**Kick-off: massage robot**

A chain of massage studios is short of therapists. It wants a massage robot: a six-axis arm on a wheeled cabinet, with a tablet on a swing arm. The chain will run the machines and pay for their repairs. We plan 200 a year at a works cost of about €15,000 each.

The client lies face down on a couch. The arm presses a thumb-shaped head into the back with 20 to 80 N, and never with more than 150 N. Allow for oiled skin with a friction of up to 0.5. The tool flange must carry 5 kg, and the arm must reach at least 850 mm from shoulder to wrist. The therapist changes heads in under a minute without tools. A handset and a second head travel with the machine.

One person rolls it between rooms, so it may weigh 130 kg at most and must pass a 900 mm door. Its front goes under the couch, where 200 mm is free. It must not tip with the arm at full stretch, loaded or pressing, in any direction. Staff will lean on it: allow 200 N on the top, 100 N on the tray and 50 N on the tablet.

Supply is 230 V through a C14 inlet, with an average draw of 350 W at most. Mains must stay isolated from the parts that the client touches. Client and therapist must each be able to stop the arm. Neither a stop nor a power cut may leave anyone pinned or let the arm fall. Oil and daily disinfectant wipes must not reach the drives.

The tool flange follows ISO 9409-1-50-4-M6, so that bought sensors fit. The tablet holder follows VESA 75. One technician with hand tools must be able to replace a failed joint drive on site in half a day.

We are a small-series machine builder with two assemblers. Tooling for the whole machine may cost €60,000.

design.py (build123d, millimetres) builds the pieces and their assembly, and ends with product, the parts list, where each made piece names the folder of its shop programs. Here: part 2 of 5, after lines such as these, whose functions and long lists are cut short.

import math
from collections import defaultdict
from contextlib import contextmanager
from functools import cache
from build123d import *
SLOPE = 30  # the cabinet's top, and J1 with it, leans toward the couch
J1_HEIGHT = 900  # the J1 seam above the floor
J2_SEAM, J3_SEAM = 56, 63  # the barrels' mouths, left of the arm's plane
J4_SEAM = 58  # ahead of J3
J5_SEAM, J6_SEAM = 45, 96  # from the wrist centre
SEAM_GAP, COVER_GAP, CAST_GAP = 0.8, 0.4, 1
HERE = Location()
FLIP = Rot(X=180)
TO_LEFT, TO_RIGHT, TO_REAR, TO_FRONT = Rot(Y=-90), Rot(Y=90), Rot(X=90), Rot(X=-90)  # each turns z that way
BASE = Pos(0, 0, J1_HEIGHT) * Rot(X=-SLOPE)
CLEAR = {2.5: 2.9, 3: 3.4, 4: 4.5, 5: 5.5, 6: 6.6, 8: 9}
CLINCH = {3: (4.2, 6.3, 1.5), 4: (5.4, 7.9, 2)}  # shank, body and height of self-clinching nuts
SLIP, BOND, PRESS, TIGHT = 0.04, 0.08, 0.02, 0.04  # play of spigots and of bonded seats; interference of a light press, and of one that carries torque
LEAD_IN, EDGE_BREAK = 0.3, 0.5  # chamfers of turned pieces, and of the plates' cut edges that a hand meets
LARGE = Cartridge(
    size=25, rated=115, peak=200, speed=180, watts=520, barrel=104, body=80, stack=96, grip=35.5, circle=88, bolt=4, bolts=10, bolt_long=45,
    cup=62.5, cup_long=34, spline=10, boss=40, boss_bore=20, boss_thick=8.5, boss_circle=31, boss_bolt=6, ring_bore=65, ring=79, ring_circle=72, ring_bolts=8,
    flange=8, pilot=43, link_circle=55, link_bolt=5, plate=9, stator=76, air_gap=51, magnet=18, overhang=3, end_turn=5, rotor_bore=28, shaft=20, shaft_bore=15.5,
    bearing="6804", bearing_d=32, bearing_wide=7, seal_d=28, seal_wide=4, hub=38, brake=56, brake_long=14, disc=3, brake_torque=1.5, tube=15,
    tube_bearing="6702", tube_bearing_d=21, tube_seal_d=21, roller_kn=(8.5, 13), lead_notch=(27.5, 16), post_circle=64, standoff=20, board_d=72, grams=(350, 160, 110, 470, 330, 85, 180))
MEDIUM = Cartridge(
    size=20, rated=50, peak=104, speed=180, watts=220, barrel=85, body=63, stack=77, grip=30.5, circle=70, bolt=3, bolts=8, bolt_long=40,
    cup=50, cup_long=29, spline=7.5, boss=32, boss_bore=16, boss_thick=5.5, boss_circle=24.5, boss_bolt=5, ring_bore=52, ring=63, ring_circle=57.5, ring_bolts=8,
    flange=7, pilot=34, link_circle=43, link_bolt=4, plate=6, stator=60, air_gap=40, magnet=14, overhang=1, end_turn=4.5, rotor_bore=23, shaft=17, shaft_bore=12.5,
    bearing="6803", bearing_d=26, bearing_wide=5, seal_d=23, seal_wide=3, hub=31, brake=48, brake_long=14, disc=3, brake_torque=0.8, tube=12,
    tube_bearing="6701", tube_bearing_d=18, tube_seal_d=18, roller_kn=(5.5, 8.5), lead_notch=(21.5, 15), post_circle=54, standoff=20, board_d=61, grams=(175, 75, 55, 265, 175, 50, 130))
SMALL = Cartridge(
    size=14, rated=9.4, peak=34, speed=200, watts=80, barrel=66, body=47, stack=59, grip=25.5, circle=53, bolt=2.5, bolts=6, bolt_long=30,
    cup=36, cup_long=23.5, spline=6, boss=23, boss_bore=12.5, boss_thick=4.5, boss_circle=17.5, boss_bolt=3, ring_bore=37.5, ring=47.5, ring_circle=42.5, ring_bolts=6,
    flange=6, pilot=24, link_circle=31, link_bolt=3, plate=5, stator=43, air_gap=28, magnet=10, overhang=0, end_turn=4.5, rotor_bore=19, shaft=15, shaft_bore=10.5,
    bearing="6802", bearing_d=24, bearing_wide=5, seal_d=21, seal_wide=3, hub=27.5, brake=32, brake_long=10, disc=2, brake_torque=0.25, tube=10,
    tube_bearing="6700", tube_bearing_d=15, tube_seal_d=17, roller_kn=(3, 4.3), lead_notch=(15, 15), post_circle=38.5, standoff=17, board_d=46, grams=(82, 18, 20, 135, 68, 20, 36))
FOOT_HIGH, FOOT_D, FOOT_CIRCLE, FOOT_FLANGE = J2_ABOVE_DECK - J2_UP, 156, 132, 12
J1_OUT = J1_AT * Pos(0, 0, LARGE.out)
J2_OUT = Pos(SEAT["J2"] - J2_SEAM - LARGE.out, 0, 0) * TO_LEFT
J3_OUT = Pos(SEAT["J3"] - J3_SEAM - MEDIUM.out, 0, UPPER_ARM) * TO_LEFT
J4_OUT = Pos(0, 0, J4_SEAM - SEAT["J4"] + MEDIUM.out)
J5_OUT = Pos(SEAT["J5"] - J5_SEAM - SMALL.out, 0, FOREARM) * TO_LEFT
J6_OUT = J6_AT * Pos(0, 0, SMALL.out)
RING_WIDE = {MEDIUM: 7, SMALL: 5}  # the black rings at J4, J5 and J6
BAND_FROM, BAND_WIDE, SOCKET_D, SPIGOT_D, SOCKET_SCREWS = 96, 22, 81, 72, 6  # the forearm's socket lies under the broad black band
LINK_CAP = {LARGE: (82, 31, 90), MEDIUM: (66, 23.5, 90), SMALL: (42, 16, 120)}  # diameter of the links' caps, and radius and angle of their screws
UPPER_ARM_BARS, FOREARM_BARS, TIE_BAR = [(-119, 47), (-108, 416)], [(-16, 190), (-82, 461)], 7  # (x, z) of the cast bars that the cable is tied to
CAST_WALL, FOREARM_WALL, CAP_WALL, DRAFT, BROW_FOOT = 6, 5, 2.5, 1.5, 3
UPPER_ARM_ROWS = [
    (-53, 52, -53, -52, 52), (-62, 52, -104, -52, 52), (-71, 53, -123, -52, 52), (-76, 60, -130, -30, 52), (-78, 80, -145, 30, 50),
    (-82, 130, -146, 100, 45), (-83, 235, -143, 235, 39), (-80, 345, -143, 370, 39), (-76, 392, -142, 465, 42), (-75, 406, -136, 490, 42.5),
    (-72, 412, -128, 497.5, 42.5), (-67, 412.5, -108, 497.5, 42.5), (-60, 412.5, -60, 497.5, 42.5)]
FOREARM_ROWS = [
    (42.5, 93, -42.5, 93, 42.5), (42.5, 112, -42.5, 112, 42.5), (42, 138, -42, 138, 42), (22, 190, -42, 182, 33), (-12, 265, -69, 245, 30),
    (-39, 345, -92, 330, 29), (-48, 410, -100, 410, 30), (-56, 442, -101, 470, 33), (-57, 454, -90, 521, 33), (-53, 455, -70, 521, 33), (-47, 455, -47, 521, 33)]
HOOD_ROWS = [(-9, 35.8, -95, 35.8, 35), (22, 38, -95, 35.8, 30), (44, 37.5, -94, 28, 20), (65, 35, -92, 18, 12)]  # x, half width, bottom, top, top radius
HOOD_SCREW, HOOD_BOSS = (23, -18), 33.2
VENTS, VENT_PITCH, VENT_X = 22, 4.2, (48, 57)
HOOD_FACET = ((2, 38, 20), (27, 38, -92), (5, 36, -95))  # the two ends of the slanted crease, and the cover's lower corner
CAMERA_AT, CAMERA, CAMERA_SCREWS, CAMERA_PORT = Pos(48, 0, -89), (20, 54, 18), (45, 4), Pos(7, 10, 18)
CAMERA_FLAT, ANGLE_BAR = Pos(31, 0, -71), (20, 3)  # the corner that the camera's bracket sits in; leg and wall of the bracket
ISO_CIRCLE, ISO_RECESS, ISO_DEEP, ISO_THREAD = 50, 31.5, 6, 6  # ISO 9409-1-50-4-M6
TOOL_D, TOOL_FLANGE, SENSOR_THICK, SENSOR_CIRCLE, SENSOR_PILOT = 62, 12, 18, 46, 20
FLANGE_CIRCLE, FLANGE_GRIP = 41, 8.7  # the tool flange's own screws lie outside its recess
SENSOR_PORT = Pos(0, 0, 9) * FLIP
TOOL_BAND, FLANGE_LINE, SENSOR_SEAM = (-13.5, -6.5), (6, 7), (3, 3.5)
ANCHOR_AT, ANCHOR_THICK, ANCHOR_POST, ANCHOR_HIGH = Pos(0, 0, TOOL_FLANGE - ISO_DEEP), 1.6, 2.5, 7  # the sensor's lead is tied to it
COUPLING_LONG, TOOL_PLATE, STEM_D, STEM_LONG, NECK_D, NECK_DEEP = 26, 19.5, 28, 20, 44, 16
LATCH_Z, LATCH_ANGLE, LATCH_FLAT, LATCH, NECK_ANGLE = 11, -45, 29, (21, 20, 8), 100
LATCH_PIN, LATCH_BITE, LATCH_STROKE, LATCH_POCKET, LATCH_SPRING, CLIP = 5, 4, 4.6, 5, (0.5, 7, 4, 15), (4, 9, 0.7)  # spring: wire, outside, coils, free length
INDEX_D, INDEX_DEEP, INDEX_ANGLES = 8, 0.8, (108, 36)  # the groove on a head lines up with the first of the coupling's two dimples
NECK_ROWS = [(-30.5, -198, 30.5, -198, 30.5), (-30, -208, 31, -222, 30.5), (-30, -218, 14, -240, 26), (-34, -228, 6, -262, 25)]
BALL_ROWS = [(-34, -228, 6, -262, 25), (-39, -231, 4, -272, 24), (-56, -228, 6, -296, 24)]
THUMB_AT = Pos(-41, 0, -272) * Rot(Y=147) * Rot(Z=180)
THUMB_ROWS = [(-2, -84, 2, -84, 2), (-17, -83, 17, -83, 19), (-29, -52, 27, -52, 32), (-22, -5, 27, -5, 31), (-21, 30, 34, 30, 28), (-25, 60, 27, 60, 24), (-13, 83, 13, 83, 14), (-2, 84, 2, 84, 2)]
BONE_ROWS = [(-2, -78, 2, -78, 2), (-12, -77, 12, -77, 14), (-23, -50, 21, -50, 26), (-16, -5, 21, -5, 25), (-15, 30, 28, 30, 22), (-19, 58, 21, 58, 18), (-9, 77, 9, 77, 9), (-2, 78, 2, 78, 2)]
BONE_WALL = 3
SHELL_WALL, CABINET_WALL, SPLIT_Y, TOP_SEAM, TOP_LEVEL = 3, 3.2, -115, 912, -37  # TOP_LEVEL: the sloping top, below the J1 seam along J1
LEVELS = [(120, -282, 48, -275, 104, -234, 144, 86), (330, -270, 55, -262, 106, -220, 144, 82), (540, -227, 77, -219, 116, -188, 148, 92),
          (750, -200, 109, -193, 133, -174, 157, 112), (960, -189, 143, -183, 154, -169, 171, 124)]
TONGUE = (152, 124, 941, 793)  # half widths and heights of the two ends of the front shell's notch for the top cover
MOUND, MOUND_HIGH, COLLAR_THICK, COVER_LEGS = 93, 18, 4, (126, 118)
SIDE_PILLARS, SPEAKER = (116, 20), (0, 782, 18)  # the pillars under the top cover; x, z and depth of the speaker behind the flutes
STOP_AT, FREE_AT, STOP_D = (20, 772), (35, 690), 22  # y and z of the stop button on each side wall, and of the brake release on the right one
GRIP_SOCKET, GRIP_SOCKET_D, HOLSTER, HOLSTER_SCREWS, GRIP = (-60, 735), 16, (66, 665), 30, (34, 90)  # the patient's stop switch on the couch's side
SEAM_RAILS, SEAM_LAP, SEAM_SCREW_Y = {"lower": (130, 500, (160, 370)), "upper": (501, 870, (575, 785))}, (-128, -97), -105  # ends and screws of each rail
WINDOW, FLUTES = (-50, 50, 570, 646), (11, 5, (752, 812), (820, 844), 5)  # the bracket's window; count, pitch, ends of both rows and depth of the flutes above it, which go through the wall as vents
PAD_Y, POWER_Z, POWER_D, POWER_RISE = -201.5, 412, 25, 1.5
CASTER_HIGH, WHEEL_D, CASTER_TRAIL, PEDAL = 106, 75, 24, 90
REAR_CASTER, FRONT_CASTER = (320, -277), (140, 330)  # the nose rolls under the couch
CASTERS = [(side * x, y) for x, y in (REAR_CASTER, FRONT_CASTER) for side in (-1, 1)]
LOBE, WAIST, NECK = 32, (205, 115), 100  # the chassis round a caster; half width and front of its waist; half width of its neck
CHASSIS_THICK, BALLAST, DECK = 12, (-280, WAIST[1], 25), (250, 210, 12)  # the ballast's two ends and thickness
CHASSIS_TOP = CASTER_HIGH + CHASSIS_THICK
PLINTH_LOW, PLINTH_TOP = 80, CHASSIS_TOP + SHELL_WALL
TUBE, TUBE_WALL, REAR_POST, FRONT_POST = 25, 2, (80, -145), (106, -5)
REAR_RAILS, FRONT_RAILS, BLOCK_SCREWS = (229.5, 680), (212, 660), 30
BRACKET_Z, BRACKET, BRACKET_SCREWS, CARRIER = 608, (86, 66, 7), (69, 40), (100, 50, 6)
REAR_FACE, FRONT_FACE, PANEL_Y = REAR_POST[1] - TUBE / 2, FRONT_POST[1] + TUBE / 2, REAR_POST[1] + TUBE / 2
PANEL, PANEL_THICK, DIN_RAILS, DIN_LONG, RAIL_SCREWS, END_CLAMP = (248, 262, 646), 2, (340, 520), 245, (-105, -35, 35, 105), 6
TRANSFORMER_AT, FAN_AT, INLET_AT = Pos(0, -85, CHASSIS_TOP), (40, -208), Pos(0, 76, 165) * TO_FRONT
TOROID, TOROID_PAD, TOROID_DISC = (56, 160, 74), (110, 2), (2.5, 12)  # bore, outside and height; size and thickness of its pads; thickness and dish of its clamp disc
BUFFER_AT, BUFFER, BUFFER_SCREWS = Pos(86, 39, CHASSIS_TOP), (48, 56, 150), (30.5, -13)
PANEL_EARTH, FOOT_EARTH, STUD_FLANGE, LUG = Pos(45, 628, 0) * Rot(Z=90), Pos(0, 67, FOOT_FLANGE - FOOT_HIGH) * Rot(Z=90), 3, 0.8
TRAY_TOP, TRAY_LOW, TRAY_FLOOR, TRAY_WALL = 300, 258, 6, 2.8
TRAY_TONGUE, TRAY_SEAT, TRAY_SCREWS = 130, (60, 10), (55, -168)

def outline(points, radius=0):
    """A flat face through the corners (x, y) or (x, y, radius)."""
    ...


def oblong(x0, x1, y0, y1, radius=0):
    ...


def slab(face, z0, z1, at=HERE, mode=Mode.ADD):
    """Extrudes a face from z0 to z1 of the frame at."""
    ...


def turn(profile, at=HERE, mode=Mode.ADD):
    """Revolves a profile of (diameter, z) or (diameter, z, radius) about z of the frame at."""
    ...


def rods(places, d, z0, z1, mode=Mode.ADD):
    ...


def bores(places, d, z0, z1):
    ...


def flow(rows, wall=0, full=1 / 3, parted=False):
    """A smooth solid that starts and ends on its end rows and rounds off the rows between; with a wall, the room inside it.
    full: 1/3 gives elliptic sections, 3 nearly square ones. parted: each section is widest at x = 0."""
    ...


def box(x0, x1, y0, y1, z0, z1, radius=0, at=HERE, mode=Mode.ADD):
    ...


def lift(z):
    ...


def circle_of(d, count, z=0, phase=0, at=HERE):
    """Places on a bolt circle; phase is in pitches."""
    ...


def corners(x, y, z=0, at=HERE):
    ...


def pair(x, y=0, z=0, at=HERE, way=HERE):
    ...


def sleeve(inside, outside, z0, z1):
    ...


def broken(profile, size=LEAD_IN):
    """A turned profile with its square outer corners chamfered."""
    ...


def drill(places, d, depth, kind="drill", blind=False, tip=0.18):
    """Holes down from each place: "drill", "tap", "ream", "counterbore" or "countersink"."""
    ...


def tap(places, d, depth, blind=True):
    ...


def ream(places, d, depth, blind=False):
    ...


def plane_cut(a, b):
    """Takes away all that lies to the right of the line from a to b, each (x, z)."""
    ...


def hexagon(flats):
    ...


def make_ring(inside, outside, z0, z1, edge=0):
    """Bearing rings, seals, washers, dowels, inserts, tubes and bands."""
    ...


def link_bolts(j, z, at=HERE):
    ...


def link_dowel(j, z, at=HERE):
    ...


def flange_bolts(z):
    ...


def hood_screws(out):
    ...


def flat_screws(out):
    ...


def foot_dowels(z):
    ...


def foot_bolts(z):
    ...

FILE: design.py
def make_foot():
    j, face = LARGE, J1_OUT.position.Z
    with BuildPart() as foot:
        turn(broken([
            (j.barrel - 12, -FOOT_HIGH), (FOOT_D, -FOOT_HIGH), (FOOT_D, FOOT_FLANGE - FOOT_HIGH), (j.barrel + 4, FOOT_FLANGE - FOOT_HIGH), (j.barrel, FOOT_FLANGE + 2 - FOOT_HIGH),
            (j.barrel, -SEAM_GAP), (j.skirt, -SEAM_GAP), (j.skirt, face + 8), (j.ring + 3, face + 8), (j.ring + 3, face), (j.pilot, face), (j.pilot, face - j.plate),
            (j.barrel - 12, face - j.plate)], 0.5))
        drill(link_bolts(j, 0, J1_OUT * FLIP), CLEAR[j.link_bolt], j.plate)
        ream(link_dowel(j, 0, J1_OUT * FLIP), j.dowel + 0.1, j.plate)
        drill([p * FLIP for p in foot_bolts(-FOOT_HIGH)], CLEAR[8], FOOT_FLANGE)
        ream([p * FLIP for p in foot_dowels(-FOOT_HIGH)], 6.1, FOOT_FLANGE)
        tap([FOOT_EARTH * lift(-FOOT_FLANGE) * FLIP], 5, FOOT_FLANGE, blind=False)
    return foot.part


UPPER_ARM_ENDS = ((LARGE, J2_OUT, J2_SEAM + SEAM_GAP), (MEDIUM, J3_OUT, J3_SEAM + SEAM_GAP))
FOREARM_ENDS = ((SMALL, J5_OUT, J5_SEAM + RING_WIDE[SMALL] + SEAM_GAP),)


def link_room(rows, wall, ends, bars):
    """The cored hollow of a link, which leaves a plate and a tie bar at each joint."""
    with BuildPart() as room:
        add(flow(rows, wall))
        bores([Pos(x, 0, z) * TO_REAR for x, z in bars], TIE_BAR, -60, 60)
        for j, at, seam in ends:
            bores([at], j.barrel + 2, -60, j.plate + 2)
            turn([(0, at.position.X + seam - 5), (j.stack - 4, at.position.X + seam - 5), (j.stack - 6, -2.5), (j.pilot - 5, -2.5), (j.pilot - 5, j.plate + 3), (0, j.plate + 3)], at)
    return room.part


def link_end(j, at, seam):
    """Skirt, bolted plate and cap opening of a link."""
    skirt, cap = -at.position.X - seam, LINK_CAP[j][0]
    bores([at], j.barrel + 8, -skirt - 6, -skirt)
    turn([(0, -skirt), (j.skirt + 0.8, -skirt), (j.skirt, 0.4 - skirt), (j.skirt, 0), (j.pilot + 0.8, 0), (j.pilot, 0.4), (j.pilot, j.plate), (cap, j.plate), (cap, 70), (0, 70)],
         at, Mode.SUBTRACT)
    drill(link_bolts(j, 0, at * FLIP), CLEAR[j.link_bolt], j.plate)
    ream(link_dowel(j, 0, at * FLIP), j.dowel + 0.1, j.plate)
    tap(link_cap_legs(j, 0, at * FLIP), 3, j.plate, blind=False)


def make_upper_arm():
    with BuildPart() as arm:
        add(flow(UPPER_ARM_ROWS))
        add(link_room(UPPER_ARM_ROWS, CAST_WALL, UPPER_ARM_ENDS, UPPER_ARM_BARS), mode=Mode.SUBTRACT)
        for end in UPPER_ARM_ENDS:
            link_end(*end)
    return arm.part


def socket_screws(radius):
    return [place * TO_RIGHT for place in circle_of(2 * radius, SOCKET_SCREWS, BAND_FROM + BAND_WIDE / 2)]


def forearm_room():
    with BuildPart() as room:
        add(link_room(FOREARM_ROWS, FOREARM_WALL, FOREARM_ENDS, FOREARM_BARS))
        turn([(SPIGOT_D - 4, BAND_FROM - 5), (90, BAND_FROM - 5), (90, BAND_FROM + 30), (SPIGOT_D - 4, BAND_FROM + 22)], mode=Mode.SUBTRACT)
    return room.part


def make_forearm():
    with BuildPart() as arm:
        add(flow(FOREARM_ROWS))
        add(forearm_room(), mode=Mode.SUBTRACT)
        link_end(*FOREARM_ENDS[0])
        turn([(0, BAND_FROM - 5), (95, BAND_FROM - 5), (95, BAND_FROM + BAND_WIDE), (SOCKET_D, BAND_FROM + BAND_WIDE), (SOCKET_D, BAND_FROM), (SPIGOT_D + 0.8, BAND_FROM),
              (SPIGOT_D, BAND_FROM + 0.4), (SPIGOT_D, BAND_FROM + BAND_WIDE + 4), (0, BAND_FROM + BAND_WIDE + 4)], mode=Mode.SUBTRACT)
        drill(socket_screws(SOCKET_D / 2), CLEAR[4], 6)
        drill(socket_screws(SOCKET_D / 2), 9.6, 4.8, "countersink")
    return arm.part


def make_forearm_hub():
    j, face = MEDIUM, J4_OUT.position.Z
    seam, end = J4_SEAM + RING_WIDE[j] + SEAM_GAP, BAND_FROM + BAND_WIDE - 2
    with BuildPart() as hub:
        turn(broken([
            (j.skirt, seam), (j.barrel, seam), (j.barrel, BAND_FROM), (SPIGOT_D - SLIP, BAND_FROM), (SPIGOT_D - SLIP, end), (SPIGOT_D - 16, end),
            (SPIGOT_D - 16, face + j.plate), (j.pilot, face + j.plate), (j.pilot, face), (j.ring + 2, face), (j.ring + 2, face - 7.5), (j.skirt, face - 7.5)], 0.5))
        drill(link_bolts(j, j.plate, J4_OUT), CLEAR[j.link_bolt], j.plate)
        ream(link_dowel(j, j.plate, J4_OUT), j.dowel + 0.1, j.plate)
        tap(socket_screws(SPIGOT_D / 2), 4, 9, blind=False)
    return hub.part


def link_cap_legs(j, z, at):
    _, radius, angle = LINK_CAP[j]
    return [at * Rot(Z=side * angle) * Pos(radius, 0, z) for side in (1, -1)]


def link_cap_screws(j, length, at=HERE):
    return link_cap_legs(j, length + max(j.plate - 4.5, 1.5), at)


def make_link_cap(rows, j, at, screw):
    """A patch of the link's skin that stands on two legs on the bolted plate."""
    with BuildPart() as hollow:
        add(flow(rows, CAP_WALL).moved(at.inverse()))
        bores(link_cap_screws(j, screw), 8.2, -60, 60)
    with BuildPart() as cap:
        rods([HERE], LINK_CAP[j][0] - 2 * SEAM_GAP, j.plate, 70)
        add(flow(rows).moved(at.inverse()), mode=Mode.INTERSECT)
        add(hollow.part, mode=Mode.SUBTRACT)
        bores(link_cap_screws(j, screw), CLEAR[3], -60, 0)
        bores(link_cap_screws(j, screw), 6, 0, 30)
    return cap.part


def make_link_gasket(rows, j, at):
    """Cures on the edge of a link's cap against the waxed casting"""
    d = LINK_CAP[j][0]
    with BuildPart() as gasket:
        turn(sleeve(d - 2 * SEAM_GAP, d, j.plate, 70))
        add(flow(rows).moved(at.inverse()), mode=Mode.INTERSECT)
        add(flow(rows, CAP_WALL).moved(at.inverse()), mode=Mode.SUBTRACT)
    return gasket.part


def make_joint_ring(j):
    return make_ring(j.stack - 0.3, j.barrel, 0, RING_WIDE[j], 0.5)


def make_forearm_band():
    return make_ring(SOCKET_D, MEDIUM.barrel, 0, BAND_WIDE - 0.4)


def make_flange_band():
    return make_ring(SMALL.barrel - 2, SMALL.barrel, 0, TOOL_BAND[1] - TOOL_BAND[0])


def make_cable_tube(j):
    with BuildPart() as tube:
        turn([(j.tube - 2, j.track), (j.ring_seat - 0.4, j.track), (j.ring_seat, j.track + LEAD_IN), (j.ring_seat, j.ring_back), (j.tube, j.ring_back), (j.tube, j.tube_end - 0.8),
              (j.tube - 0.5, j.tube_end), (j.tube - 2, j.tube_end)])
    return tube.part


# ---------------------------------------------------------------- camera cover
def hood_section(x, half, bottom, top, radius, wall=0):
    half, bottom, top = half - wall, bottom + wall, top - wall
    return Plane.YZ.offset(x) * outline([(-half, bottom, 6 - wall), (half, bottom, 6 - wall), (half, top, radius - wall), (-half, top, radius - wall)])


def make_camera_cover():
    first, end = HOOD_ROWS[0], HOOD_ROWS[-1]
    with BuildPart() as cover:
        loft([hood_section(*row) for row in [(first[0], HOOD_FACET[0][1], *first[2:]), *HOOD_ROWS[1:]]])
        for side in (-1, 1):
            a, b, c = (Vector(x, side * y, z) for x, y, z in HOOD_FACET)
            split(bisect_by=Plane(a, z_dir=(b - a).cross(c - a) * side), keep=Keep.BOTTOM)
        loft([hood_section(*row, 2.3) for row in HOOD_ROWS], mode=Mode.SUBTRACT)
        extrude(hood_section(end[0] - 4, *end[1:], 1), 4, dir=(1, 0, 0))
        extrude(hood_section(end[0] - 4, *end[1:], 3.2), 4, dir=(1, 0, 0), mode=Mode.SUBTRACT)
        box(-CAMERA[0] / 2, CAMERA[0] / 2, -CAMERA[1] / 2, CAMERA[1] / 2, -3.6, -0.6, 2, CAMERA_AT)
        rods(hood_screws(0), 9, HOOD_BOSS, 36.5)
        bores([HERE], SMALL.barrel + 2 * COVER_GAP, -100, -80)
        plane_cut((-8, 36), (5, -95))
        box(-6, 6, -17, 17, -8, 1, 4, CAMERA_AT, Mode.SUBTRACT)
        bores(hood_screws(0), CLEAR[2.5], 33, 40)
        bores(hood_screws(0), 5, 34.7, 40)
        with Locations(*[(sum(VENT_X) / 2, 0, 8 - k * VENT_PITCH) for k in range(VENTS)]):
            Box(VENT_X[1] - VENT_X[0], 90, 1.6, mode=Mode.SUBTRACT)
    return cover.part


def camera_screws(z, at=HERE):
    return pair(CAMERA_SCREWS[0] / 2, CAMERA_SCREWS[1], CAMERA[2] + z, at * Rot(Z=90))


def make_camera_bracket():
    """Holds the camera on the wrist casting, free of the cover"""
    leg, wall = ANGLE_BAR
    with BuildPart() as bracket:
        slab(outline([(0, 0), (leg, 0), (leg, wall), (wall, wall), (wall, leg), (0, leg)]), -CAMERA[1] / 2, CAMERA[1] / 2, CAMERA_FLAT * TO_REAR)
        drill(flat_screws(wall) + camera_screws(wall, CAMERA_AT), 3.2, wall)
    return bracket.part


def make_camera_plate():
    with BuildPart() as plate:
        slab(Plane.YZ.to_local_coords(hood_section(0, *HOOD_ROWS[-1][1:], 1.2)), 0, 2)
    return plate.part


def make_camera():
    with BuildPart() as camera:
        box(-CAMERA[0] / 2, CAMERA[0] / 2, -CAMERA[1] / 2, CAMERA[1] / 2, 0, CAMERA[2], 3)
        bores([Pos(0, y, 0) for y in (-11, 0, 11)], 8, 0, 1)
        bores(camera_screws(0), 3, -7, 0)
        box(-1.7, 1.7, -1.7, 1.7, -0.8, 0, at=CAMERA_PORT, mode=Mode.SUBTRACT)  # U.FL
    return camera.part


# ---------------------------------------------------------------- flange, force sensor, coupling and thumb
def iso_bolts(z):
    return circle_of(ISO_CIRCLE, 4, z, 0.5)


def iso_dowel(z):
    return circle_of(ISO_CIRCLE, 1, z)


FLANGE_GROOVES = [(TOOL_D + 0.4, *FLANGE_LINE), (SMALL.barrel - 2, *TOOL_BAND)]


def make_tool_flange(grooved=True):
    j, seam = SMALL, J6_SEAM + RING_WIDE[SMALL] + SEAM_GAP + J6_OUT.position.Z
    with BuildPart() as flange:
        turn(broken([
            (j.skirt, seam), (j.barrel, seam), (j.barrel, TOOL_BAND[1] + 2), (TOOL_D + 1, TOOL_BAND[1] + 4),
            (TOOL_D + 1, TOOL_FLANGE), (ISO_RECESS, TOOL_FLANGE), (ISO_RECESS, TOOL_FLANGE - ISO_DEEP), (j.pilot, TOOL_FLANGE - ISO_DEEP), (j.pilot, 0),
            (j.ring + 2, 0), (j.ring + 2, -6.5), (j.skirt, -6.5)]))
        if grooved:
            for d, z0, z1 in FLANGE_GROOVES:
                turn(sleeve(d, j.barrel + 2, z0, z1), mode=Mode.SUBTRACT)
        drill(flange_bolts(TOOL_FLANGE), 6, TOOL_FLANGE - FLANGE_GRIP, "counterbore")
        drill(flange_bolts(FLANGE_GRIP), CLEAR[j.link_bolt], FLANGE_GRIP)
        ream(link_dowel(j, 0, FLIP), j.dowel + 0.1, 2.5, blind=True)
        tap(iso_bolts(TOOL_FLANGE), ISO_THREAD, TOOL_FLANGE + 6.5, blind=False)
        ream(iso_dowel(TOOL_FLANGE), 6, 6, blind=True)
    return flange.part


def make_lead_anchor():
    """Holds the sensor's lead on the tool's side of J6, so that no twist reaches its plug"""
    with BuildPart() as anchor:
        turn([(2 * ANCHOR_POST, 0, 0.7), (ISO_RECESS - 0.4, 0), (ISO_RECESS - 0.4, ANCHOR_THICK), (2 * ANCHOR_POST, ANCHOR_THICK)])
        box(ANCHOR_POST + 0.1, ANCHOR_POST + 2.1, -1.3, 1.3, ANCHOR_THICK, ANCHOR_HIGH, 0.6)
        box(ANCHOR_POST + 0.1, ANCHOR_POST + 2.8, -1.3, 1.3, ANCHOR_HIGH - 1, ANCHOR_HIGH, 0.6)
    return anchor.part


def make_force_sensor():
    with BuildPart() as sensor:
        turn(broken([(25, -4), (ISO_RECESS - SLIP, -4), (ISO_RECESS - SLIP, 0), (TOOL_D, 0), (TOOL_D, SENSOR_THICK), (SENSOR_PILOT, SENSOR_THICK),
                     (SENSOR_PILOT, SENSOR_THICK - 2.5), (0, SENSOR_THICK - 2.5), (0, SENSOR_PORT.position.Z), (25, SENSOR_PORT.position.Z)]))
        turn(sleeve(TOOL_D - 1, TOOL_D + 1, *SENSOR_SEAM), mode=Mode.SUBTRACT)
        box(-3.2, 3.2, -2.2, 2.2, -3, 0, at=SENSOR_PORT, mode=Mode.SUBTRACT)  # JST GH 4, which latches
        bores(iso_bolts(0), CLEAR[ISO_THREAD], 0, 8)
        bores(iso_bolts(0), 10.4, 8, SENSOR_THICK)
        bores(iso_dowel(0), 6.05, 0, 5)
        bores(circle_of(SENSOR_CIRCLE, 4), 4, SENSOR_THICK - 8, SENSOR_THICK)
    return sensor.part


LATCH_AT = Pos(LATCH_FLAT, 0, LATCH_Z) * TO_RIGHT
COUPLING_DOWEL = Pos(-SENSOR_CIRCLE / 2, 0, 0)
INDEX_AT = Rot(Z=INDEX_ANGLES[0]) * Pos((TOOL_D + INDEX_D) / 2 - INDEX_DEEP, 0, 0)


def coupling_bolts(z):
    return circle_of(SENSOR_CIRCLE, 4, z, 0, Rot(Z=-LATCH_ANGLE))


def latch_screws(z, at=HERE):
    return [at * Pos(a * 6.5, a * 6, z) for a in (-1, 1)]


def make_coupling():
    with BuildPart() as coupling:
        turn(broken([(12, -2), (SENSOR_PILOT - SLIP, -2), (SENSOR_PILOT - SLIP, 0), (TOOL_D, 0), (TOOL_D, COUPLING_LONG), (STEM_D, COUPLING_LONG),
                     (STEM_D, COUPLING_LONG - STEM_LONG - 1), (12, COUPLING_LONG - STEM_LONG - 1)], 0.5))
        box(-30, 30, -15, 15, 0, 5, at=LATCH_AT, mode=Mode.SUBTRACT)
        drill(coupling_bolts(COUPLING_LONG), 8, 12, "counterbore")
        drill(coupling_bolts(COUPLING_LONG - 12), CLEAR[4], COUPLING_LONG - 12)
        ream([COUPLING_DOWEL * lift(COUPLING_LONG)], 4, 7, blind=True)
        drill([LATCH_AT], CLIP[1] + 1, LATCH_POCKET + 1, "counterbore")
        ream([LATCH_AT * lift(-LATCH_POCKET - 1)], LATCH_PIN, LATCH_FLAT - STEM_D / 2 - LATCH_POCKET)
        tap(latch_screws(0, LATCH_AT), 2.5, 6)
        drill([Rot(Z=angle) * Pos(TOOL_D / 2, 0, COUPLING_LONG - 3.5) * TO_RIGHT for angle in INDEX_ANGLES], 3, 1, blind=True, tip=0.3)
    return coupling.part


def make_latch_block():
    with BuildPart() as block:
        box(-LATCH[0] / 2, LATCH[0] / 2, -LATCH[1] / 2, LATCH[1] / 2, 0, LATCH[2], 3)
        ream([lift(LATCH[2])], LATCH_PIN + 0.2, LATCH[2])
        drill([FLIP], LATCH_SPRING[1] + 0.5, LATCH_POCKET, "counterbore")
        drill(latch_screws(LATCH[2]), 5, 3, "counterbore")
        drill(latch_screws(LATCH[2] - 3), CLEAR[2.5], LATCH[2] - 3)
    return block.part


CLIP_GROOVE = (CLIP[0], -LATCH_STROKE - CLIP[2] - 0.05, 0.05 - LATCH_STROKE)  # DIN 6799


def make_latch_plunger(grooved=True):
    """Two fingertips go under its knob."""
    tip, d, top = STEM_D / 2 - LATCH_BITE - LATCH_FLAT, LATCH_PIN - SLIP, LATCH[2]
    with BuildPart() as pin:
        turn([(0, tip), (d - 1, tip), (d, tip + 0.8), (d, top), (7, top), (7, top + 3.5), (11, top + 3.5), (12, top + 4), (12, top + 6, 1), (0, top + 6)])
        if grooved:
            turn(sleeve(CLIP_GROOVE[0], LATCH_PIN, *CLIP_GROOVE[1:]), mode=Mode.SUBTRACT)
    return pin.part


def make_latch_spring():
    wire, outside, *_ = LATCH_SPRING
    return make_ring(outside - 2 * wire, outside, 0, LATCH_STROKE + LATCH_POCKET)


def make_latch_clip():
    groove, outside, thick = CLIP
    with BuildPart() as clip:
        turn(sleeve(groove, outside, 0, thick))
        box(0, outside, -0.4 * groove, 0.4 * groove, 0, thick, mode=Mode.SUBTRACT)
    return clip.part


def neck_screws(radius):
    return [place * TO_RIGHT for place in circle_of(2 * radius, 2, TOOL_PLATE + 10, 0, Rot(Z=NECK_ANGLE))]

def make_tool_plate():
    end = TOOL_PLATE + NECK_DEEP
    with BuildPart() as plate:
        turn(broken([(16, -STEM_LONG), (STEM_D - SLIP, -STEM_LONG), (STEM_D - SLIP, 0), (TOOL_D, 0), (TOOL_D, TOOL_PLATE), (NECK_D - 0.3, TOOL_PLATE), (NECK_D - 0.3, end),
                     (28, end), (28, 8), (16, 8)], 0.8))
        bores([INDEX_AT], INDEX_D, 0, TOOL_PLATE)
        ream([COUPLING_DOWEL * FLIP], 4.1, 6, blind=True)
        ream([Pos(STEM_D / 2, 0, LATCH_Z - COUPLING_LONG) * TO_RIGHT], 5.1, 8)
        tap(neck_screws(NECK_D / 2), 4, 9, blind=False)
    return plate.part


SENSOR_AT = J6_OUT * lift(TOOL_FLANGE)
COUPLING_AT = SENSOR_AT * lift(SENSOR_THICK) * Rot(Z=LATCH_ANGLE)
PLATE_AT = COUPLING_AT * lift(COUPLING_LONG)


def neck_socket(at):
    """Where a head fits on its tool plate."""
    bores([at], NECK_D, TOOL_PLATE - 1, TOOL_PLATE + NECK_DEEP + 0.5)
    screws = [at * place for place in neck_screws(NECK_D / 2 + 4)]
    drill([place * lift(8) for place in screws], 8, 8, "counterbore")
    drill(screws, CLEAR[4], 6)


@cache
def thumb_bone():
    """The core inside the silicone"""
    with BuildPart() as bone:
        add(flow(BONE_ROWS).moved(THUMB_AT))
        turn([(0, -3), (38, -3), (38, 34), (0, 34)], neck_end())
    return bone.part


def neck_end():
    x0, z0, x1, z1, _ = NECK_ROWS[-1]
    return Location(Plane(((x0 + x1) / 2, 0, (z0 + z1) / 2), x_dir=(0, 1, 0), z_dir=(z1 - z0, 0, x0 - x1)))


def make_thumb_core():
    with BuildPart() as core:
        add(flow(NECK_ROWS))
        add(thumb_bone())
        add(flow(BONE_ROWS[2:-2], BONE_WALL + 1).moved(THUMB_AT), mode=Mode.SUBTRACT)
        turn([(0, -24), (30, -24), (30, 36), (0, 36)], neck_end(), Mode.SUBTRACT)
        bores([PLATE_AT], 32, TOOL_PLATE, TOOL_PLATE + 32)
        neck_socket(PLATE_AT)
    return core.part


def thumb_shape():
    with BuildPart() as thumb:
        add(flow(THUMB_ROWS).moved(THUMB_AT))
        add(flow(BALL_ROWS))
    return thumb.part


def make_thumb_skin():
    with BuildPart() as skin:
        add(thumb_shape())
        add(thumb_bone(), mode=Mode.SUBTRACT)
    return skin.part


# ---------------------------------------------------------------- frame
def chassis_outline(grow=0):
    """Each caster stands on a lobe of its own, so that its pedal lies in the open."""
    (rear, back), (front, nose), (waist, shoulder) = REAR_CASTER, FRONT_CASTER, WAIST
    lobe, outer, inner = LOBE + grow, LOBE - 2 + grow, 35 - grow
    right = [(rear + lobe, back - lobe, outer), (rear + lobe, back + lobe, outer), (waist + grow, back + lobe, inner), (waist + grow, shoulder + grow, outer),
             (NECK + grow, shoulder + grow, inner), (NECK + grow, nose - lobe, inner), (front + lobe, nose - lobe, outer), (front + lobe, nose + lobe, outer)]
    return outline(right + [(-x, y, r) for x, y, r in right[::-1]])


def plinth_screws(z):
    return corners(330, 300, z, Pos(0, -60, 0))


def ballast_screws(z):
    return corners(280, 330, z, Pos(0, sum(BALLAST[:2]) / 2, 0))


def fan_screws(z):
    return [at * Pos(a * 25, a * 25, 0) for at in pair(*FAN_AT, z) for a in (-1, 1)]


def inlet_screws(z):
    return pair(38, 58, z)


def make_chassis_plate():
    with BuildPart() as plate:
        slab(chassis_outline(), CASTER_HIGH, CHASSIS_TOP)
        bores(pair(*FAN_AT), 54, CASTER_HIGH, CHASSIS_TOP)
        chamfer(plate.edges().filter_by(Plane.XY), EDGE_BREAK)
        tap([Pos(*at, CHASSIS_TOP) for at in CASTERS], 12, CHASSIS_THICK, blind=False)
        tap([TRANSFORMER_AT, *ballast_screws(CHASSIS_TOP)], 8, CHASSIS_THICK, blind=False)
        tap([*pair(*BUFFER_SCREWS, at=BUFFER_AT), *plinth_screws(CHASSIS_TOP), *inlet_screws(CHASSIS_TOP)], 5, CHASSIS_THICK, blind=False)
        tap(fan_screws(CHASSIS_TOP), 4, CHASSIS_THICK, blind=False)
    return plate.part


def make_ballast_plate():
    back, nose, thick = BALLAST
    with BuildPart() as plate:
        box(-WAIST[0], WAIST[0], back, nose, 0, thick, LOBE - 2)
        box(-FAN_AT[0] - 30, FAN_AT[0] + 30, FAN_AT[1] - 30, FAN_AT[1] + 30, 0, thick, 20, mode=Mode.SUBTRACT)
        chamfer(plate.edges().filter_by(Plane.XY), EDGE_BREAK)
        drill(ballast_screws(thick), CLEAR[8], thick)
    return plate.part


def box_tube(wide, high, wall, z0, z1):
    box(-wide / 2, wide / 2, -high / 2, high / 2, z0, z1, 1.5 * wall)
    box(wall - wide / 2, wide / 2 - wall, wall - high / 2, high / 2 - wall, z0, z1, 0.5 * wall, mode=Mode.SUBTRACT)


def rivet_nut_holes(places):
    drill(places, 7, TUBE_WALL)
    drill(places, 9, 4.5, "countersink")


def make_rivet_nut():
    with BuildPart() as nut:
        turn([(5, 0), (9, 0), (7, -1), (7, -9), (5, -9)])
    return nut.part


def slope_height(y, level):
    """Height at y of the plane that lies square to J1 at that level."""
    return J1_HEIGHT + (level - y * math.sin(math.radians(SLOPE))) / math.cos(math.radians(SLOPE))


def post_top(y):
    return slope_height(y, -FOOT_HIGH - DECK[2])


PANEL_SCREWS = (PANEL[1] + 8, PANEL[2] - 12)


def make_post(y, screws=()):
    with BuildPart() as post:
        box_tube(TUBE, TUBE, TUBE_WALL, CHASSIS_TOP, post_top(y) + TUBE)
        box(-40, 40, -40, 40, 0, 60, at=lift(post_top(y)) * Rot(X=-SLOPE), mode=Mode.SUBTRACT)
        if screws:
            rivet_nut_holes([Pos(0, TUBE / 2, z) * TO_FRONT for z in screws])
    return post.part


def make_rear_post():
    return make_post(REAR_POST[1], PANEL_SCREWS)


def make_front_post():
    return make_post(FRONT_POST[1])


RAIL = Rot(Y=90)  # a rail's z runs along x, and its -x points up


def rail_holes(side):
    return [Pos(0, side * TUBE / 2, z) * Rot(X=-90 * side) for z in (-BLOCK_SCREWS, BLOCK_SCREWS)]


def make_rear_rail():
    half = REAR_POST[0] - TUBE / 2
    with BuildPart() as rail:
        box_tube(TUBE, TUBE, TUBE_WALL, -half, half)
        drill(rail_holes(1), 9, TUBE_WALL)
        drill(rail_holes(-1), 5, TUBE_WALL)
    return rail.part


def make_tray_seat():
    (wide, thick), half = TRAY_SEAT, REAR_POST[0] - TUBE / 2
    with BuildPart() as seat:
        box(-half, half, PANEL_Y - wide, PANEL_Y, -thick, 0, 3)
        tap(pair(*TRAY_SCREWS), 5, thick, blind=False)
    return seat.part


def make_front_rail():
    half = FRONT_POST[0] - TUBE / 2
    with BuildPart() as rail:
        box_tube(TUBE, TUBE, TUBE_WALL, -half, half)
        rivet_nut_holes(rail_holes(1))
    return rail.part


def make_bracket_rail():
    half = REAR_POST[0] - TUBE / 2
    with BuildPart() as rail:
        box_tube(2 * TUBE, TUBE, TUBE_WALL, -half, half)
    return rail.part


def bracket_screws(y):
    return corners(*BRACKET_SCREWS, 0, Pos(0, y, 0) * TO_REAR)


def make_bracket_carrier():
    with BuildPart() as carrier:
        box_tube(*CARRIER, -BRACKET[1] / 2, BRACKET[1] / 2)
        tap(bracket_screws(-CARRIER[1] / 2), 6, CARRIER[2], blind=False)
    return carrier.part


def make_deck_plate():
    wide, long, thick = DECK
    with BuildPart() as deck:
        box(-wide / 2, wide / 2, -long / 2, long / 2, -thick, 0, 10)
        bores([HERE], 90, -thick, 0)
        tap(foot_bolts(0), 8, thick, blind=False)
        ream(foot_dowels(0), 6, thick)
        drill(corners(*COVER_LEGS), CLEAR[5], thick)
    return deck.part


def make_caster_stem():
    with BuildPart() as stem:
        turn([(0, -16), (24, -16), (24, -13), (14, -13), (14, -5), (0, -5)])
        slab(hexagon(22), -5, 0)
        rods([HERE], 12, 0, CHASSIS_THICK - 0.5)
    return stem.part


def make_caster_fork():
    axle = WHEEL_D / 2 - CASTER_HIGH
    with BuildPart() as fork:
        turn([(14.1, -5.05), (46, -5.05, 3), (46, -24), (26, -24), (26, -12.95), (14.1, -12.95)])
        cheek = outline([(-16, -18), (-CASTER_TRAIL - 12, axle + 22, 20), (-CASTER_TRAIL - 12, axle - 11, 10), (-CASTER_TRAIL + 8, axle - 11, 10), (16, -18)])
        for x in (-16.5, 13.5):
            slab(cheek, x, x + 3, Location(Plane.YZ))
        rods([Pos(0, -CASTER_TRAIL, axle) * TO_RIGHT], 8, -18, 18)
        pedal = outline([(-20, -28.5), (-46, -28.5), (-PEDAL, -40), (0.6 - PEDAL, -42.3), (-45.5, -30.6), (-20, -30.6)])
        slab(pedal, -16, 16, Location(Plane.YZ))
    return fork.part


def make_caster_wheel():
    with BuildPart() as wheel:
        turn([(8.1, -13.3), (20, -13.3), (22, -7), (54, -7), (56, -12), (WHEEL_D, -12, 5), (WHEEL_D, 12, 5), (56, 12), (54, 7), (22, 7), (20, 13.3), (8.1, 13.3)])
    return wheel.part


# ---------------------------------------------------------------- equipment
PANEL_AT = Pos(0, PANEL_Y + PANEL_THICK, 0) * Rot(Z=180) * TO_REAR  # x to the left, y up, z to the front
# name: x of each copy, rail, width, height, depth, grams, what is bought. Warm units stand 6 mm from their neighbours, and 15 mm or more from each other.
UNITS = {
    "Inrush limiter": ([97.5], 0, 35, 90, 55, 120, "DIN-rail inrush current limiter 230 V 16 A with bypass relay"),
    "Distribution block": ([-102.5], 0, 25, 100, 60, 90, "DIN-rail potential distributor 24 V 2 x 8 ways"),
    "Router": ([-104], 1, 22, 85, 75, 125, "DIN-rail wireless router 24 V 3 W"),
    "Contactor": ([97, 61], 1, 36, 78, 90, 380, "DIN-rail DC contactor 48 V 25 A, coil 24 V with diode, mirror contact"),
    "Drive supply": ([19], 0, 110, 125, 150, 2470, "DIN-rail power supply 230 V to 48 V 20 A 960 W"),
    "Control supply": ([-68], 0, 32, 125, 102, 510, "DIN-rail DC converter 48 V to 24 V 3.2 A 75 W"),
    "Safety relay": ([31.75], 1, 22.5, 100, 115, 190, "DIN-rail safety relay 24 V with four two-channel inputs, each with its own delay, monitored reset and two outputs"),
    "Arm controller": ([-5.5], 1, 40, 140, 115, 650, "DIN-rail arm controller 24 V with safety processor and its two contacts, CAN terminator, 48 V brake chopper and 15 A slow fuse"),
    "Computer": ([-59.5], 1, 36, 140, 110, 800, "DIN-rail fanless computer 24 V 25 W with GMSL2 camera input")}
# Terminals and sockets of each unit: kind, ways, face (1 top, -1 bottom, 0 front), x, and the depth or height on that face
PORTS = {
    "Inrush limiter": {"in": ("ferrule", 2, -1, 0, 44), "out": ("ferrule", 2, -1, 0, 24)},
    "Drive supply": {"mains": ("ferrule", 3, -1, 39.5, 138), "out": ("ferrule", 2, 1, 45, 100), "buffer": ("ferrule", 2, 0, -40, -20)},
    "Control supply": {"in": ("ferrule", 2, 0, 0, -35), "out": ("ferrule", 2, 1, 0, 30)},
    "Distribution block": {"in": ("ferrule", 2, 1, 0, 30), **{name: ("ferrule", 2, 0, 0, y) for name, y in (
        ("Router", 40), ("Computer", 28), ("Arm controller", 16), ("Safety relay", 4), ("Fan 2", -28), ("Fan 1", -40))}},
    "Contactor": {"lower": ("ferrule", 2, -1, 0, 75), "upper": ("ferrule", 2, 1, 0, 75), "coil": ("ferrule", 4, 1, 0, 45)},
    "Safety relay": {"supply": ("ferrule", 2, -1, 0, 100), "state": ("ferrule", 4, 0, 0, -25), "trip": ("ferrule", 4, 0, 0, 0), "patient": ("ferrule", 4, 0, 0, 35),
                     **{name: ("ferrule", 4, 1, 0, z) for name, z in (("stop 1", 84), ("stop 2", 102), ("coil 1", 28), ("coil 2", 56))}},
    "Arm controller": {"supply": ("pluggable 3.81", 2, -1, 0, 85), "link": ("ferrule", 2, -1, 8, 45), "power": ("XT30", 2, 1, 8, 100), "bus": ("JST GH", 2, 1, -10, 100),
                       "state": ("ferrule", 4, 0, 0, -25), "trip": ("ferrule", 4, 0, 0, 0), "buffer": ("ferrule", 4, 0, 0, -55), "network": ("RJ45", 1, 0, 0, 45)},
    "Computer": {"supply": ("pluggable 3.81", 2, -1, 0, 70), "button": ("JST XH", 2, 1, -8, 40), "speaker": ("JST PH", 2, 1, 8, 25), "arm": ("RJ45", 1, 0, 0, 45),
                 "router": ("RJ45", 1, 1, 0, 70), "video": ("SMA", 1, 1, 6, 98)},
    "Router": {"supply": ("ferrule", 2, -1, 0, 55), "network": ("RJ45", 1, 1, 0, 55)}}
BUFFER_PORTS = {"control": (2, -20), "state": (4, -7), "free": (2, 7), "link": (2, 20)}  # ways and y of the terminals on top of the battery buffer
TERMINAL_PITCH = 5
# Pitch, extra width, height and depth of each kind of socket
MOUTHS = {"pluggable 3.81": (3.81, 1.2, 11.4, 6), "XT30": (5, 0.4, 5.4, 6), "JST GH": (1.25, 1.4, 4.4, 3), "JST XH": (2.5, 2.5, 5.9, 5),
          "JST PH": (2, 2, 4.7, 4.5), "RJ45": (11.9, 0, 7, 13), "SMA": (6.4, 0, 6.4, 1)}


def unit_at(name, copy=1):
    return PANEL_AT * Pos(UNITS[name][0][copy - 1], DIN_RAILS[UNITS[name][1]], 0)


def port_at(unit, name):
    (_, _, face, x, along), (high, deep) = PORTS[unit][name], UNITS[unit][3:5]
    return Pos(x, face * high / 2, along) * Rot(X=-90 * face) if face else Pos(x, along, deep)


def rail_screws(z):
    return [Pos(x, y, z) for y in DIN_RAILS for x in RAIL_SCREWS]


def panel_screws():
    return [place for y in PANEL_SCREWS for place in pair(REAR_POST[0], y)]


def make_equipment_panel():
    with BuildPart() as panel:
        box(-PANEL[0] / 2, PANEL[0] / 2, *PANEL[1:], -PANEL_THICK, 0, 4)
        bores(panel_screws(), 6.5, -PANEL_THICK, 0)
        bores(rail_screws(0), CLINCH[4][0], -PANEL_THICK, 0)
        bores([PANEL_EARTH], 5, -PANEL_THICK, 0)
    return panel.part


def make_din_rail():
    """Top-hat rail EN 60715, 35 x 7.5."""
    side = [(13.5, 0), (13.5, 6.5), (17.5, 6.5), (17.5, 7.5), (12.5, 7.5), (12.5, 1)]
    with BuildPart() as rail:
        slab(outline(side + [(-y, z) for y, z in side[::-1]]), -DIN_LONG / 2, DIN_LONG / 2, Location(Plane.YZ))
        bores([Pos(x, 0, 0) for x in RAIL_SCREWS], 5.2, 0, 1)
    return rail.part


def rail_latches(half):
    """Two latches that snap under the lips of an EN 60715 rail."""
    for side in (HERE, Rot(Z=180)):
        box(-half - 1, half + 1, 16.5, 20.5, 7.5, 32, at=side, mode=Mode.SUBTRACT)
        slab(outline([(17.5, 32), (17.5, 6.5), (16.9, 6.5), (16.9, 6), (17.8, 4), (18.7, 4), (18.7, 32)]), -half, half, side * Location(Plane.YZ))


def end_clamps(rail):
    """One beside each side of a unit that no other unit touches."""
    sides = [(x + side * wide / 2, side) for places, row, wide, *_ in UNITS.values() if row == rail for x in places for side in (-1, 1)]
    return [PANEL_AT * Pos(x, DIN_RAILS[rail], 0) for x in sorted({edge + side * END_CLAMP / 2 for edge, side in sides if (edge, -side) not in sides})]


def make_end_clamp():
    with BuildPart() as clamp:
        box(-END_CLAMP / 2, END_CLAMP / 2, -24, 24, 7.5, 36)
        rail_latches(END_CLAMP / 2)
    return clamp.part


def terminals(at, ways):
    bores([at * Pos((k - (ways - 1) / 2) * TERMINAL_PITCH, 0, 0) for k in range(ways)], 3.6, -8, 0)


def make_unit(name):
    wide, high, deep = UNITS[name][2:5]
    with BuildPart() as unit:
        box(-wide / 2, wide / 2, -high / 2, high / 2, 7.5, deep, 2)
        rail_latches(7)
        with Locations(*[(x, 0, z) for x in (-wide / 2, wide / 2) for z in range(20, int(deep) - 15, 12)]):
            Box(2, high - 30, 4, mode=Mode.SUBTRACT)
        for port, (kind, ways, *_) in PORTS[name].items():
            if kind == "ferrule":
                terminals(port_at(name, port), ways)
            else:
                pitch, extra, tall, depth = MOUTHS[kind]
                box(-(ways * pitch + extra) / 2, (ways * pitch + extra) / 2, -tall / 2, tall / 2, -depth, 0, at=port_at(name, port), mode=Mode.SUBTRACT)
    return unit.part


def make_battery_buffer():
    (wide, deep, high), (x, y) = BUFFER, BUFFER_SCREWS
    with BuildPart() as buffer:
        box(-wide / 2, wide / 2, -deep / 2, deep / 2, 0, high, 4)
        box(-x - 6, x + 6, y - 10, y + 10, 0, 2, 3)
        bores(pair(x, y), CLEAR[5], 0, 2)
        for ways, row in BUFFER_PORTS.values():
            terminals(Pos(0, row, high), ways)
    return buffer.part


def make_transformer():
    bore, outside, high = TOROID
    with BuildPart() as transformer:
        turn([(bore, 0, 8), (outside, 0, 16), (outside, high, 16), (bore, high, 8)])
    return transformer.part


def make_clamp_disc():
    (thick, dish), bore, outside = TOROID_DISC, TOROID[0], TOROID_PAD[0]
    under = [(CLEAR[8], -dish), (bore - 28, -dish), (bore, 0), (outside, 0)]
    with BuildPart() as disc:
        turn(under + [(d, z + thick) for d, z in under[::-1]])
    return disc.part


def make_fan():
    with BuildPart() as fan:
        box(-30, 30, -30, 30, 0, 25, 4)
        bores([HERE], 57, 0, 25)
        rods([HERE], 26, 0, 23)
        for place in circle_of(40, 4):
            box(-10, 10, -1.5, 1.5, 0, 3, at=place)
        for place in circle_of(39, 7, 13):
            box(-8, 7.5, -7, 7, -0.5, 0.5, at=place * Rot(X=50))
        bores(corners(50, 50), CLEAR[4], 0, 25)
    return fan.part


def make_speaker():
    with BuildPart() as speaker:
        box(-15, 15, -35, 35, 0, SPEAKER[2], 5)
        box(-11, 11, -30, 30, SPEAKER[2] - 1.5, SPEAKER[2], 9, mode=Mode.SUBTRACT)
    return speaker.part


INLET_BRACKET, INLET_CUTOUT, INLET_SCREWS = (96, 28, 72, 2), (48, 28), 30  # width, foot, height, thickness; cut-out and screws of an IEC 60320 C14 module


def make_inlet_bracket():
    wide, foot, high, t = INLET_BRACKET
    y, z = INLET_AT.position.Y, CHASSIS_TOP
    with BuildPart() as bracket:
        slab(outline([(y - foot, z), (y, z, 2 * t), (y, z + high), (y - t, z + high), (y - t, z + t, t), (y - foot, z + t)]), -wide / 2, wide / 2, Location(Plane.YZ))
        box(-INLET_CUTOUT[0] / 2, INLET_CUTOUT[0] / 2, -INLET_CUTOUT[1] / 2, INLET_CUTOUT[1] / 2, -t, 0, at=INLET_AT, mode=Mode.SUBTRACT)
        bores(inlet_screws(z), CLEAR[5], 0, t)
        drill(pair(INLET_SCREWS, at=INLET_AT), CLINCH[3][0], t)
    return bracket.part


def make_mains_inlet():
    x, y = INLET_CUTOUT[0] / 2 - 0.15, INLET_CUTOUT[1] / 2 - 0.15
    with BuildPart() as inlet:
        box(-x, x, -y, y, -30, 0)
        box(-x - 2, x + 2, -y - 2, y + 2, 0, 4, 2)
        box(-INLET_SCREWS - 4, INLET_SCREWS + 4, -5, 5, 0, 2, 4)
        bores(pair(INLET_SCREWS), CLEAR[3], 0, 2)
        slab(outline([(-22, 9), (-22, -4), (-17, -9), (-1, -9), (4, -4), (4, 9)]), -14, 4, mode=Mode.SUBTRACT)
        for x, y in ((-16, 2), (-9, -2), (-2, 2)):
            box(x - 1, x + 1, y - 2, y + 2, -14, 2)
        box(10, 21, -9, 9, 4, 6.5, 1)
    return inlet.part


def make_tie_mount():
    with BuildPart() as mount:
        box(-6.5, 6.5, -6.5, 6.5, 0, 1.2, 1)
        box(-4, 4, -2, 2, 1.2, 4)
        box(-2.5, 2.5, -2, 2, 1.2, 3, mode=Mode.SUBTRACT)
    return mount.part


def make_earth_stud():
    with BuildPart() as stud:
        turn([(0, 0), (13, 0), (13, STUD_FLANGE), (5, STUD_FLANGE), (5, STUD_FLANGE + 9.5), (4, STUD_FLANGE + 10), (0, STUD_FLANGE + 10)])
    return stud.part


def make_panel_button(head):
    with BuildPart() as button:
        turn([(0, -38), (21, -38), (21, -12), (STOP_D, -12), (STOP_D, 0), (29, 0), *head])
        box(-6.25, 6.25, -2.95, 2.95, -38, -33, mode=Mode.SUBTRACT)  # JST XH 4
    return button.part


def make_stop_button():
    return make_panel_button([(29, 5), (18, 6), (18, 12), (40, 12), (40, 21, 6), (0, 21)])


def make_release_button():
    """Its cap lies below a guard ring."""
    return make_panel_button([(29, 10, 1), (24, 10), (24, 6), (0, 6)])


def make_grip_socket():
    with BuildPart() as socket:
        turn([(0, -24), (15, -24), (15, -12), (GRIP_SOCKET_D, -12), (GRIP_SOCKET_D, 0), (20, 0), (20, 3), (15, 3), (15, 11), (12, 11), (12, 2), (8, 2), (8, 10), (0, 10)])  # M12
        box(-6.25, 6.25, -2.95, 2.95, -24, -19, mode=Mode.SUBTRACT)  # JST XH 4
    return socket.part


def make_patient_switch():
    d, long = GRIP
    with BuildPart() as switch:
        turn([(0, -14), (7, -14), (10, 0), (d, 0, 4), (d, long, 4), (20, long), (20, long + 6), (30, long + 6), (30, long + 14, 5), (0, long + 14)])
    return switch.part


HOLSTER_CUP = Pos(0, -22, 28) * TO_FRONT  # the middle of its floor


def make_holster():
    """A cup on the couch's side, slotted for the cord of the patient's stop switch."""
    with BuildPart() as holster:
        box(-10, 10, -25, 25, 0, 12, 3)
        rods([HOLSTER_CUP], GRIP[0] + 7, -3, 47)
        bores([HOLSTER_CUP], GRIP[0] + 1, 0, 47)
        box(-6, 6, -30, 6, -3, 47, 5, HOLSTER_CUP, Mode.SUBTRACT)
        bores(pair(HOLSTER_SCREWS / 2, at=Rot(Z=90)), 5, 0, 8.5)
    return holster.part


def make_power_button():
    with BuildPart() as button:
        turn([(0, -28), (22, -28), (22, -14), (POWER_D, -14), (POWER_D, 0), (29, 0), (29, 0.6), (25, 2), (19, 2), (19, 0.8), (17, 0.8), (17, 1.8), (0, 1.8)])
    return button.part


# ---------------------------------------------------------------- covers
def bowed(a, b, rise):
    return Edge.make_three_point_arc(a, (a + b) / 2 + Vector((b - a).Y, -(b - a).X).normalized() * rise, b)


@cache
def rear_body(wall=0, ledge=0):
    """The back of the cabinet: a shield between two creases, and a facet to each side."""
    sections = []
    for z, back, x1, y1, x2, y2, half, _ in LEVELS:
        x2, y2, half = x2 - ledge, y2 + ledge / 2, half - ledge
        right = [Vector(x1 - 0.4 * wall, y1 + 0.95 * wall, z), Vector(x2 - 0.8 * wall, y2 + 0.62 * wall, z), Vector(half - wall, SPLIT_Y, z)]
        points = [Vector(-p.X, p.Y, z) for p in right[::-1]] + right
        rises = [0.04, 0.03, (y1 - back) / (2 * x1), 0.03, 0.04]
        close = [right[-1], Vector(half + 1 - wall, SPLIT_Y + 5 + wall, z), Vector(wall - half - 1, SPLIT_Y + 5 + wall, z), points[0]]
        section = Face(Wire([bowed(a, b, rise * (b - a).length) for a, b, rise in zip(points, points[1:], rises)] + [Edge.make_line(a, b) for a, b in zip(close, close[1:])]))
        sections.append(section.fillet_2d(10 - wall, section.vertices().sort_by(Axis.Y)[:4]).outer_wire())
    return Solid.make_loft(sections)


def back_at(z):
    """A place on the middle of the back, with z out of it."""
    point, normal = rear_body().find_intersection_points(Axis((0, -400, z), (0, 1, 0)))[0]
    return Location(Plane(point, x_dir=(1, 0, 0), z_dir=normal))


@cache
def rear_form(wall=0):
    """The back with the raised pad that carries the flutes, and the swell round the power button."""
    pad = lambda half, out, top: Plane.XZ.offset(out) * oblong(wall / 2 - half, half - wall / 2, 630, top - 0.15 * wall)
    with BuildPart() as form:
        loft([pad(45, 186 - wall, 900), pad(33, -PAD_Y - wall, 850)], ruled=True)
        fillet(form.edges().sort_by(Axis.Y)[:-4], 8 - wall)
        add(rear_body(wall))
        turn([(0, -4), (76, -4), (40, POWER_RISE, 20 - wall), (0, POWER_RISE)], back_at(POWER_Z) * lift(-wall))
    return form.part


def rear_openings():
    """What is routed out of the rear shell, as (x0, x1, z0, z1, radius)."""
    half = TRAY_TONGUE / 2 + 3
    return [(*WINDOW, 3.2), (-half, half, TRAY_LOW - TRAY_FLOOR - 1.5, TRAY_LOW + 1.5, 3.6)]


def flutes():
    return [(k - (FLUTES[0] - 1) / 2) * FLUTES[1] for k in range(FLUTES[0])]


def make_rear_shell():
    with BuildPart() as shell:
        add(rear_form())
        add(rear_form(CABINET_WALL), mode=Mode.SUBTRACT)
        box(-200, 200, -400, SPLIT_Y - COVER_GAP, PLINTH_TOP + 1, TOP_SEAM, mode=Mode.INTERSECT)
        for x0, x1, z0, z1, radius in rear_openings():
            box(x0, x1, z0, z1, 170, 300, radius, TO_REAR, Mode.SUBTRACT)
        for x in flutes():
            for low, high in FLUTES[2:4]:
                box(x - 1.5, x + 1.5, low, high, -PAD_Y - FLUTES[4], 300, 1.49, TO_REAR, Mode.SUBTRACT)
        drill([back_at(POWER_Z) * lift(POWER_RISE)], POWER_D, 7)
    return shell.part


@cache
def front_form(wall=0):
    sections = [lift(z) * outline([(wall - half - 1, SPLIT_Y - 20 - wall), (half + 1 - wall, SPLIT_Y - 20 - wall), (half - 12 - wall, front - 5 - wall, 50 - wall),
                                   (0, front + 1 - wall, 900), (wall + 12 - half, front - 5 - wall, 50 - wall)]) for z, *_, half, front in LEVELS]
    with BuildPart() as form:
        loft(sections)
        box(-300, 300, -300, 400, TOP_LEVEL - wall, 300, at=BASE, mode=Mode.SUBTRACT)
        top = form.faces().filter_by(Plane(BASE))[0]
        fillet(top.edges().sort_by(Axis.Y)[1:], 12 - wall)
    return form.part


def flank_at(side, y, z):
    """A place on the front shell's left (-1) or right (1) wall, with z out of it."""
    point, normal = front_form().find_intersection_points(Axis((400 * side, y, z), (-side, 0, 0)))[0]
    return Location(Plane(point, x_dir=Vector(0, 0, 1).cross(normal), z_dir=normal))


def front_at(x, z):
    """A place on the front shell's face, with z out of it."""
    point, normal = front_form().find_intersection_points(Axis((x, 400, z), (0, -1, 0)))[0]
    return Location(Plane(point, x_dir=Vector(0, 0, 1).cross(normal), z_dir=normal))


def holster_screws(z):
    return pair(HOLSTER_SCREWS / 2, 0, z, front_at(*HOLSTER) * Rot(Z=90))


def stop_buttons():
    return [flank_at(side, *STOP_AT) for side in (-1, 1)]


def seam_screws(sides=(-1, 1), levels=SEAM_RAILS):
    return [flank_at(side, SEAM_SCREW_Y, z) for side in sides for level in levels for z in SEAM_RAILS[level][2]]


def tongue_outline():
    wide, narrow, high, low = TONGUE
    return outline([(-narrow, low, 6.5), (narrow, low, 6.5), (wide, high), (-wide, high)])


def front_openings():
    x, z = INLET_CUTOUT[0] / 2 + 8, INLET_CUTOUT[1] / 2 + 5
    return [(-x, x, INLET_AT.position.Z - z, INLET_AT.position.Z + z, 5)] + [(x - 6, x + 6, z - 6, z + 6, 5.99) for x in (-BLOCK_SCREWS, BLOCK_SCREWS) for z in FRONT_RAILS]


def make_front_shell():
    with BuildPart() as shell:
        add(front_form())
        add(front_form(CABINET_WALL), mode=Mode.SUBTRACT)
        box(-200, 200, SPLIT_Y, 200, PLINTH_TOP + 1, 1000, mode=Mode.INTERSECT)
        slab(tongue_outline(), -200, 200, TO_REAR, Mode.SUBTRACT)
        for x0, x1, z0, z1, radius in front_openings():
            box(x0, x1, z0, z1, -200, -40, radius, TO_REAR, Mode.SUBTRACT)
        drill([place * lift(1) for place in (*stop_buttons(), flank_at(1, *FREE_AT))], STOP_D + 0.5, 7)
        drill([front_at(*GRIP_SOCKET) * lift(1)], GRIP_SOCKET_D + 0.5, 7)
        drill([place * lift(1) for place in seam_screws()] + holster_screws(1), 5, 7)
    return shell.part


def make_seam_rail(side, level):
    """Bonded into the rear shell's edge, it laps inside the front shell, which is screwed to it; its feet bear on the rear post"""
    (low, high, screws), post = SEAM_RAILS[level], REAR_POST[0] + TUBE / 2 + 0.5
    with BuildPart() as blank:
        slab(outline([(half - 9, z) for z, *_, half, _ in LEVELS] + [(200, LEVELS[-1][0]), (200, LEVELS[0][0])]), -SEAM_LAP[1], -SEAM_LAP[0], TO_REAR)
        box(0, 200, *SEAM_LAP, low, high, mode=Mode.INTERSECT)
        for z, place in zip(screws, seam_screws([1], [level])):
            boss, back, front = place.position.X - 16, PANEL_Y - 11, PANEL_Y - 2
            slab(outline([(post, back), (200, back), (200, SEAM_LAP[1]), (boss, SEAM_LAP[1]), (boss, front), (post, front)]), z - 6, z + 6)
    with BuildPart() as rail:
        for form, keep in ((rear_form, Keep.TOP), (front_form, Keep.BOTTOM)):
            add(blank.part.split(Plane.XZ.offset(COVER_GAP / 2 - SPLIT_Y), keep) & form(CABINET_WALL))
        bores(seam_screws([1], [level]), 5, -CABINET_WALL - 10, 0)
        if side < 0:
            mirror(about=Plane.YZ, mode=Mode.REPLACE)
    return rail.part


def make_rear_block(z):
    """Bonded into the rear shell, and screwed to a rail from inside"""
    with BuildPart() as block:
        box(-38, 38, -300, REAR_FACE, z - 10, z + 10)
        add(rear_form(CABINET_WALL), mode=Mode.INTERSECT)
        box(-22, 22, back_at(z).position.Y + 14, REAR_FACE, z - 10, z + 10, mode=Mode.SUBTRACT)
        bores(pair(BLOCK_SCREWS, REAR_FACE, z, way=TO_FRONT), 5, -13, 0)
    return block.part


def make_front_block(z):
    """Bonded into the front shell, and screwed to a rail through it"""
    with BuildPart() as block:
        box(-42, 42, FRONT_FACE, 200, z - 10, z + 10)
        add(front_form(CABINET_WALL), mode=Mode.INTERSECT)
        box(-20, 20, FRONT_FACE, 70, z - 10, z + 10, mode=Mode.SUBTRACT)
        bores(pair(BLOCK_SCREWS, FRONT_FACE, z, way=TO_FRONT), 6.5, 0, 5)
        bores(pair(BLOCK_SCREWS, FRONT_FACE, z, way=TO_FRONT), 11, 5, 150)
    return block.part


TOP_AT = BASE * lift(TOP_LEVEL)
SPEAKER_AT = Pos(SPEAKER[0], PAD_Y + CABINET_WALL + SPEAKER[2], SPEAKER[1]) * TO_REAR
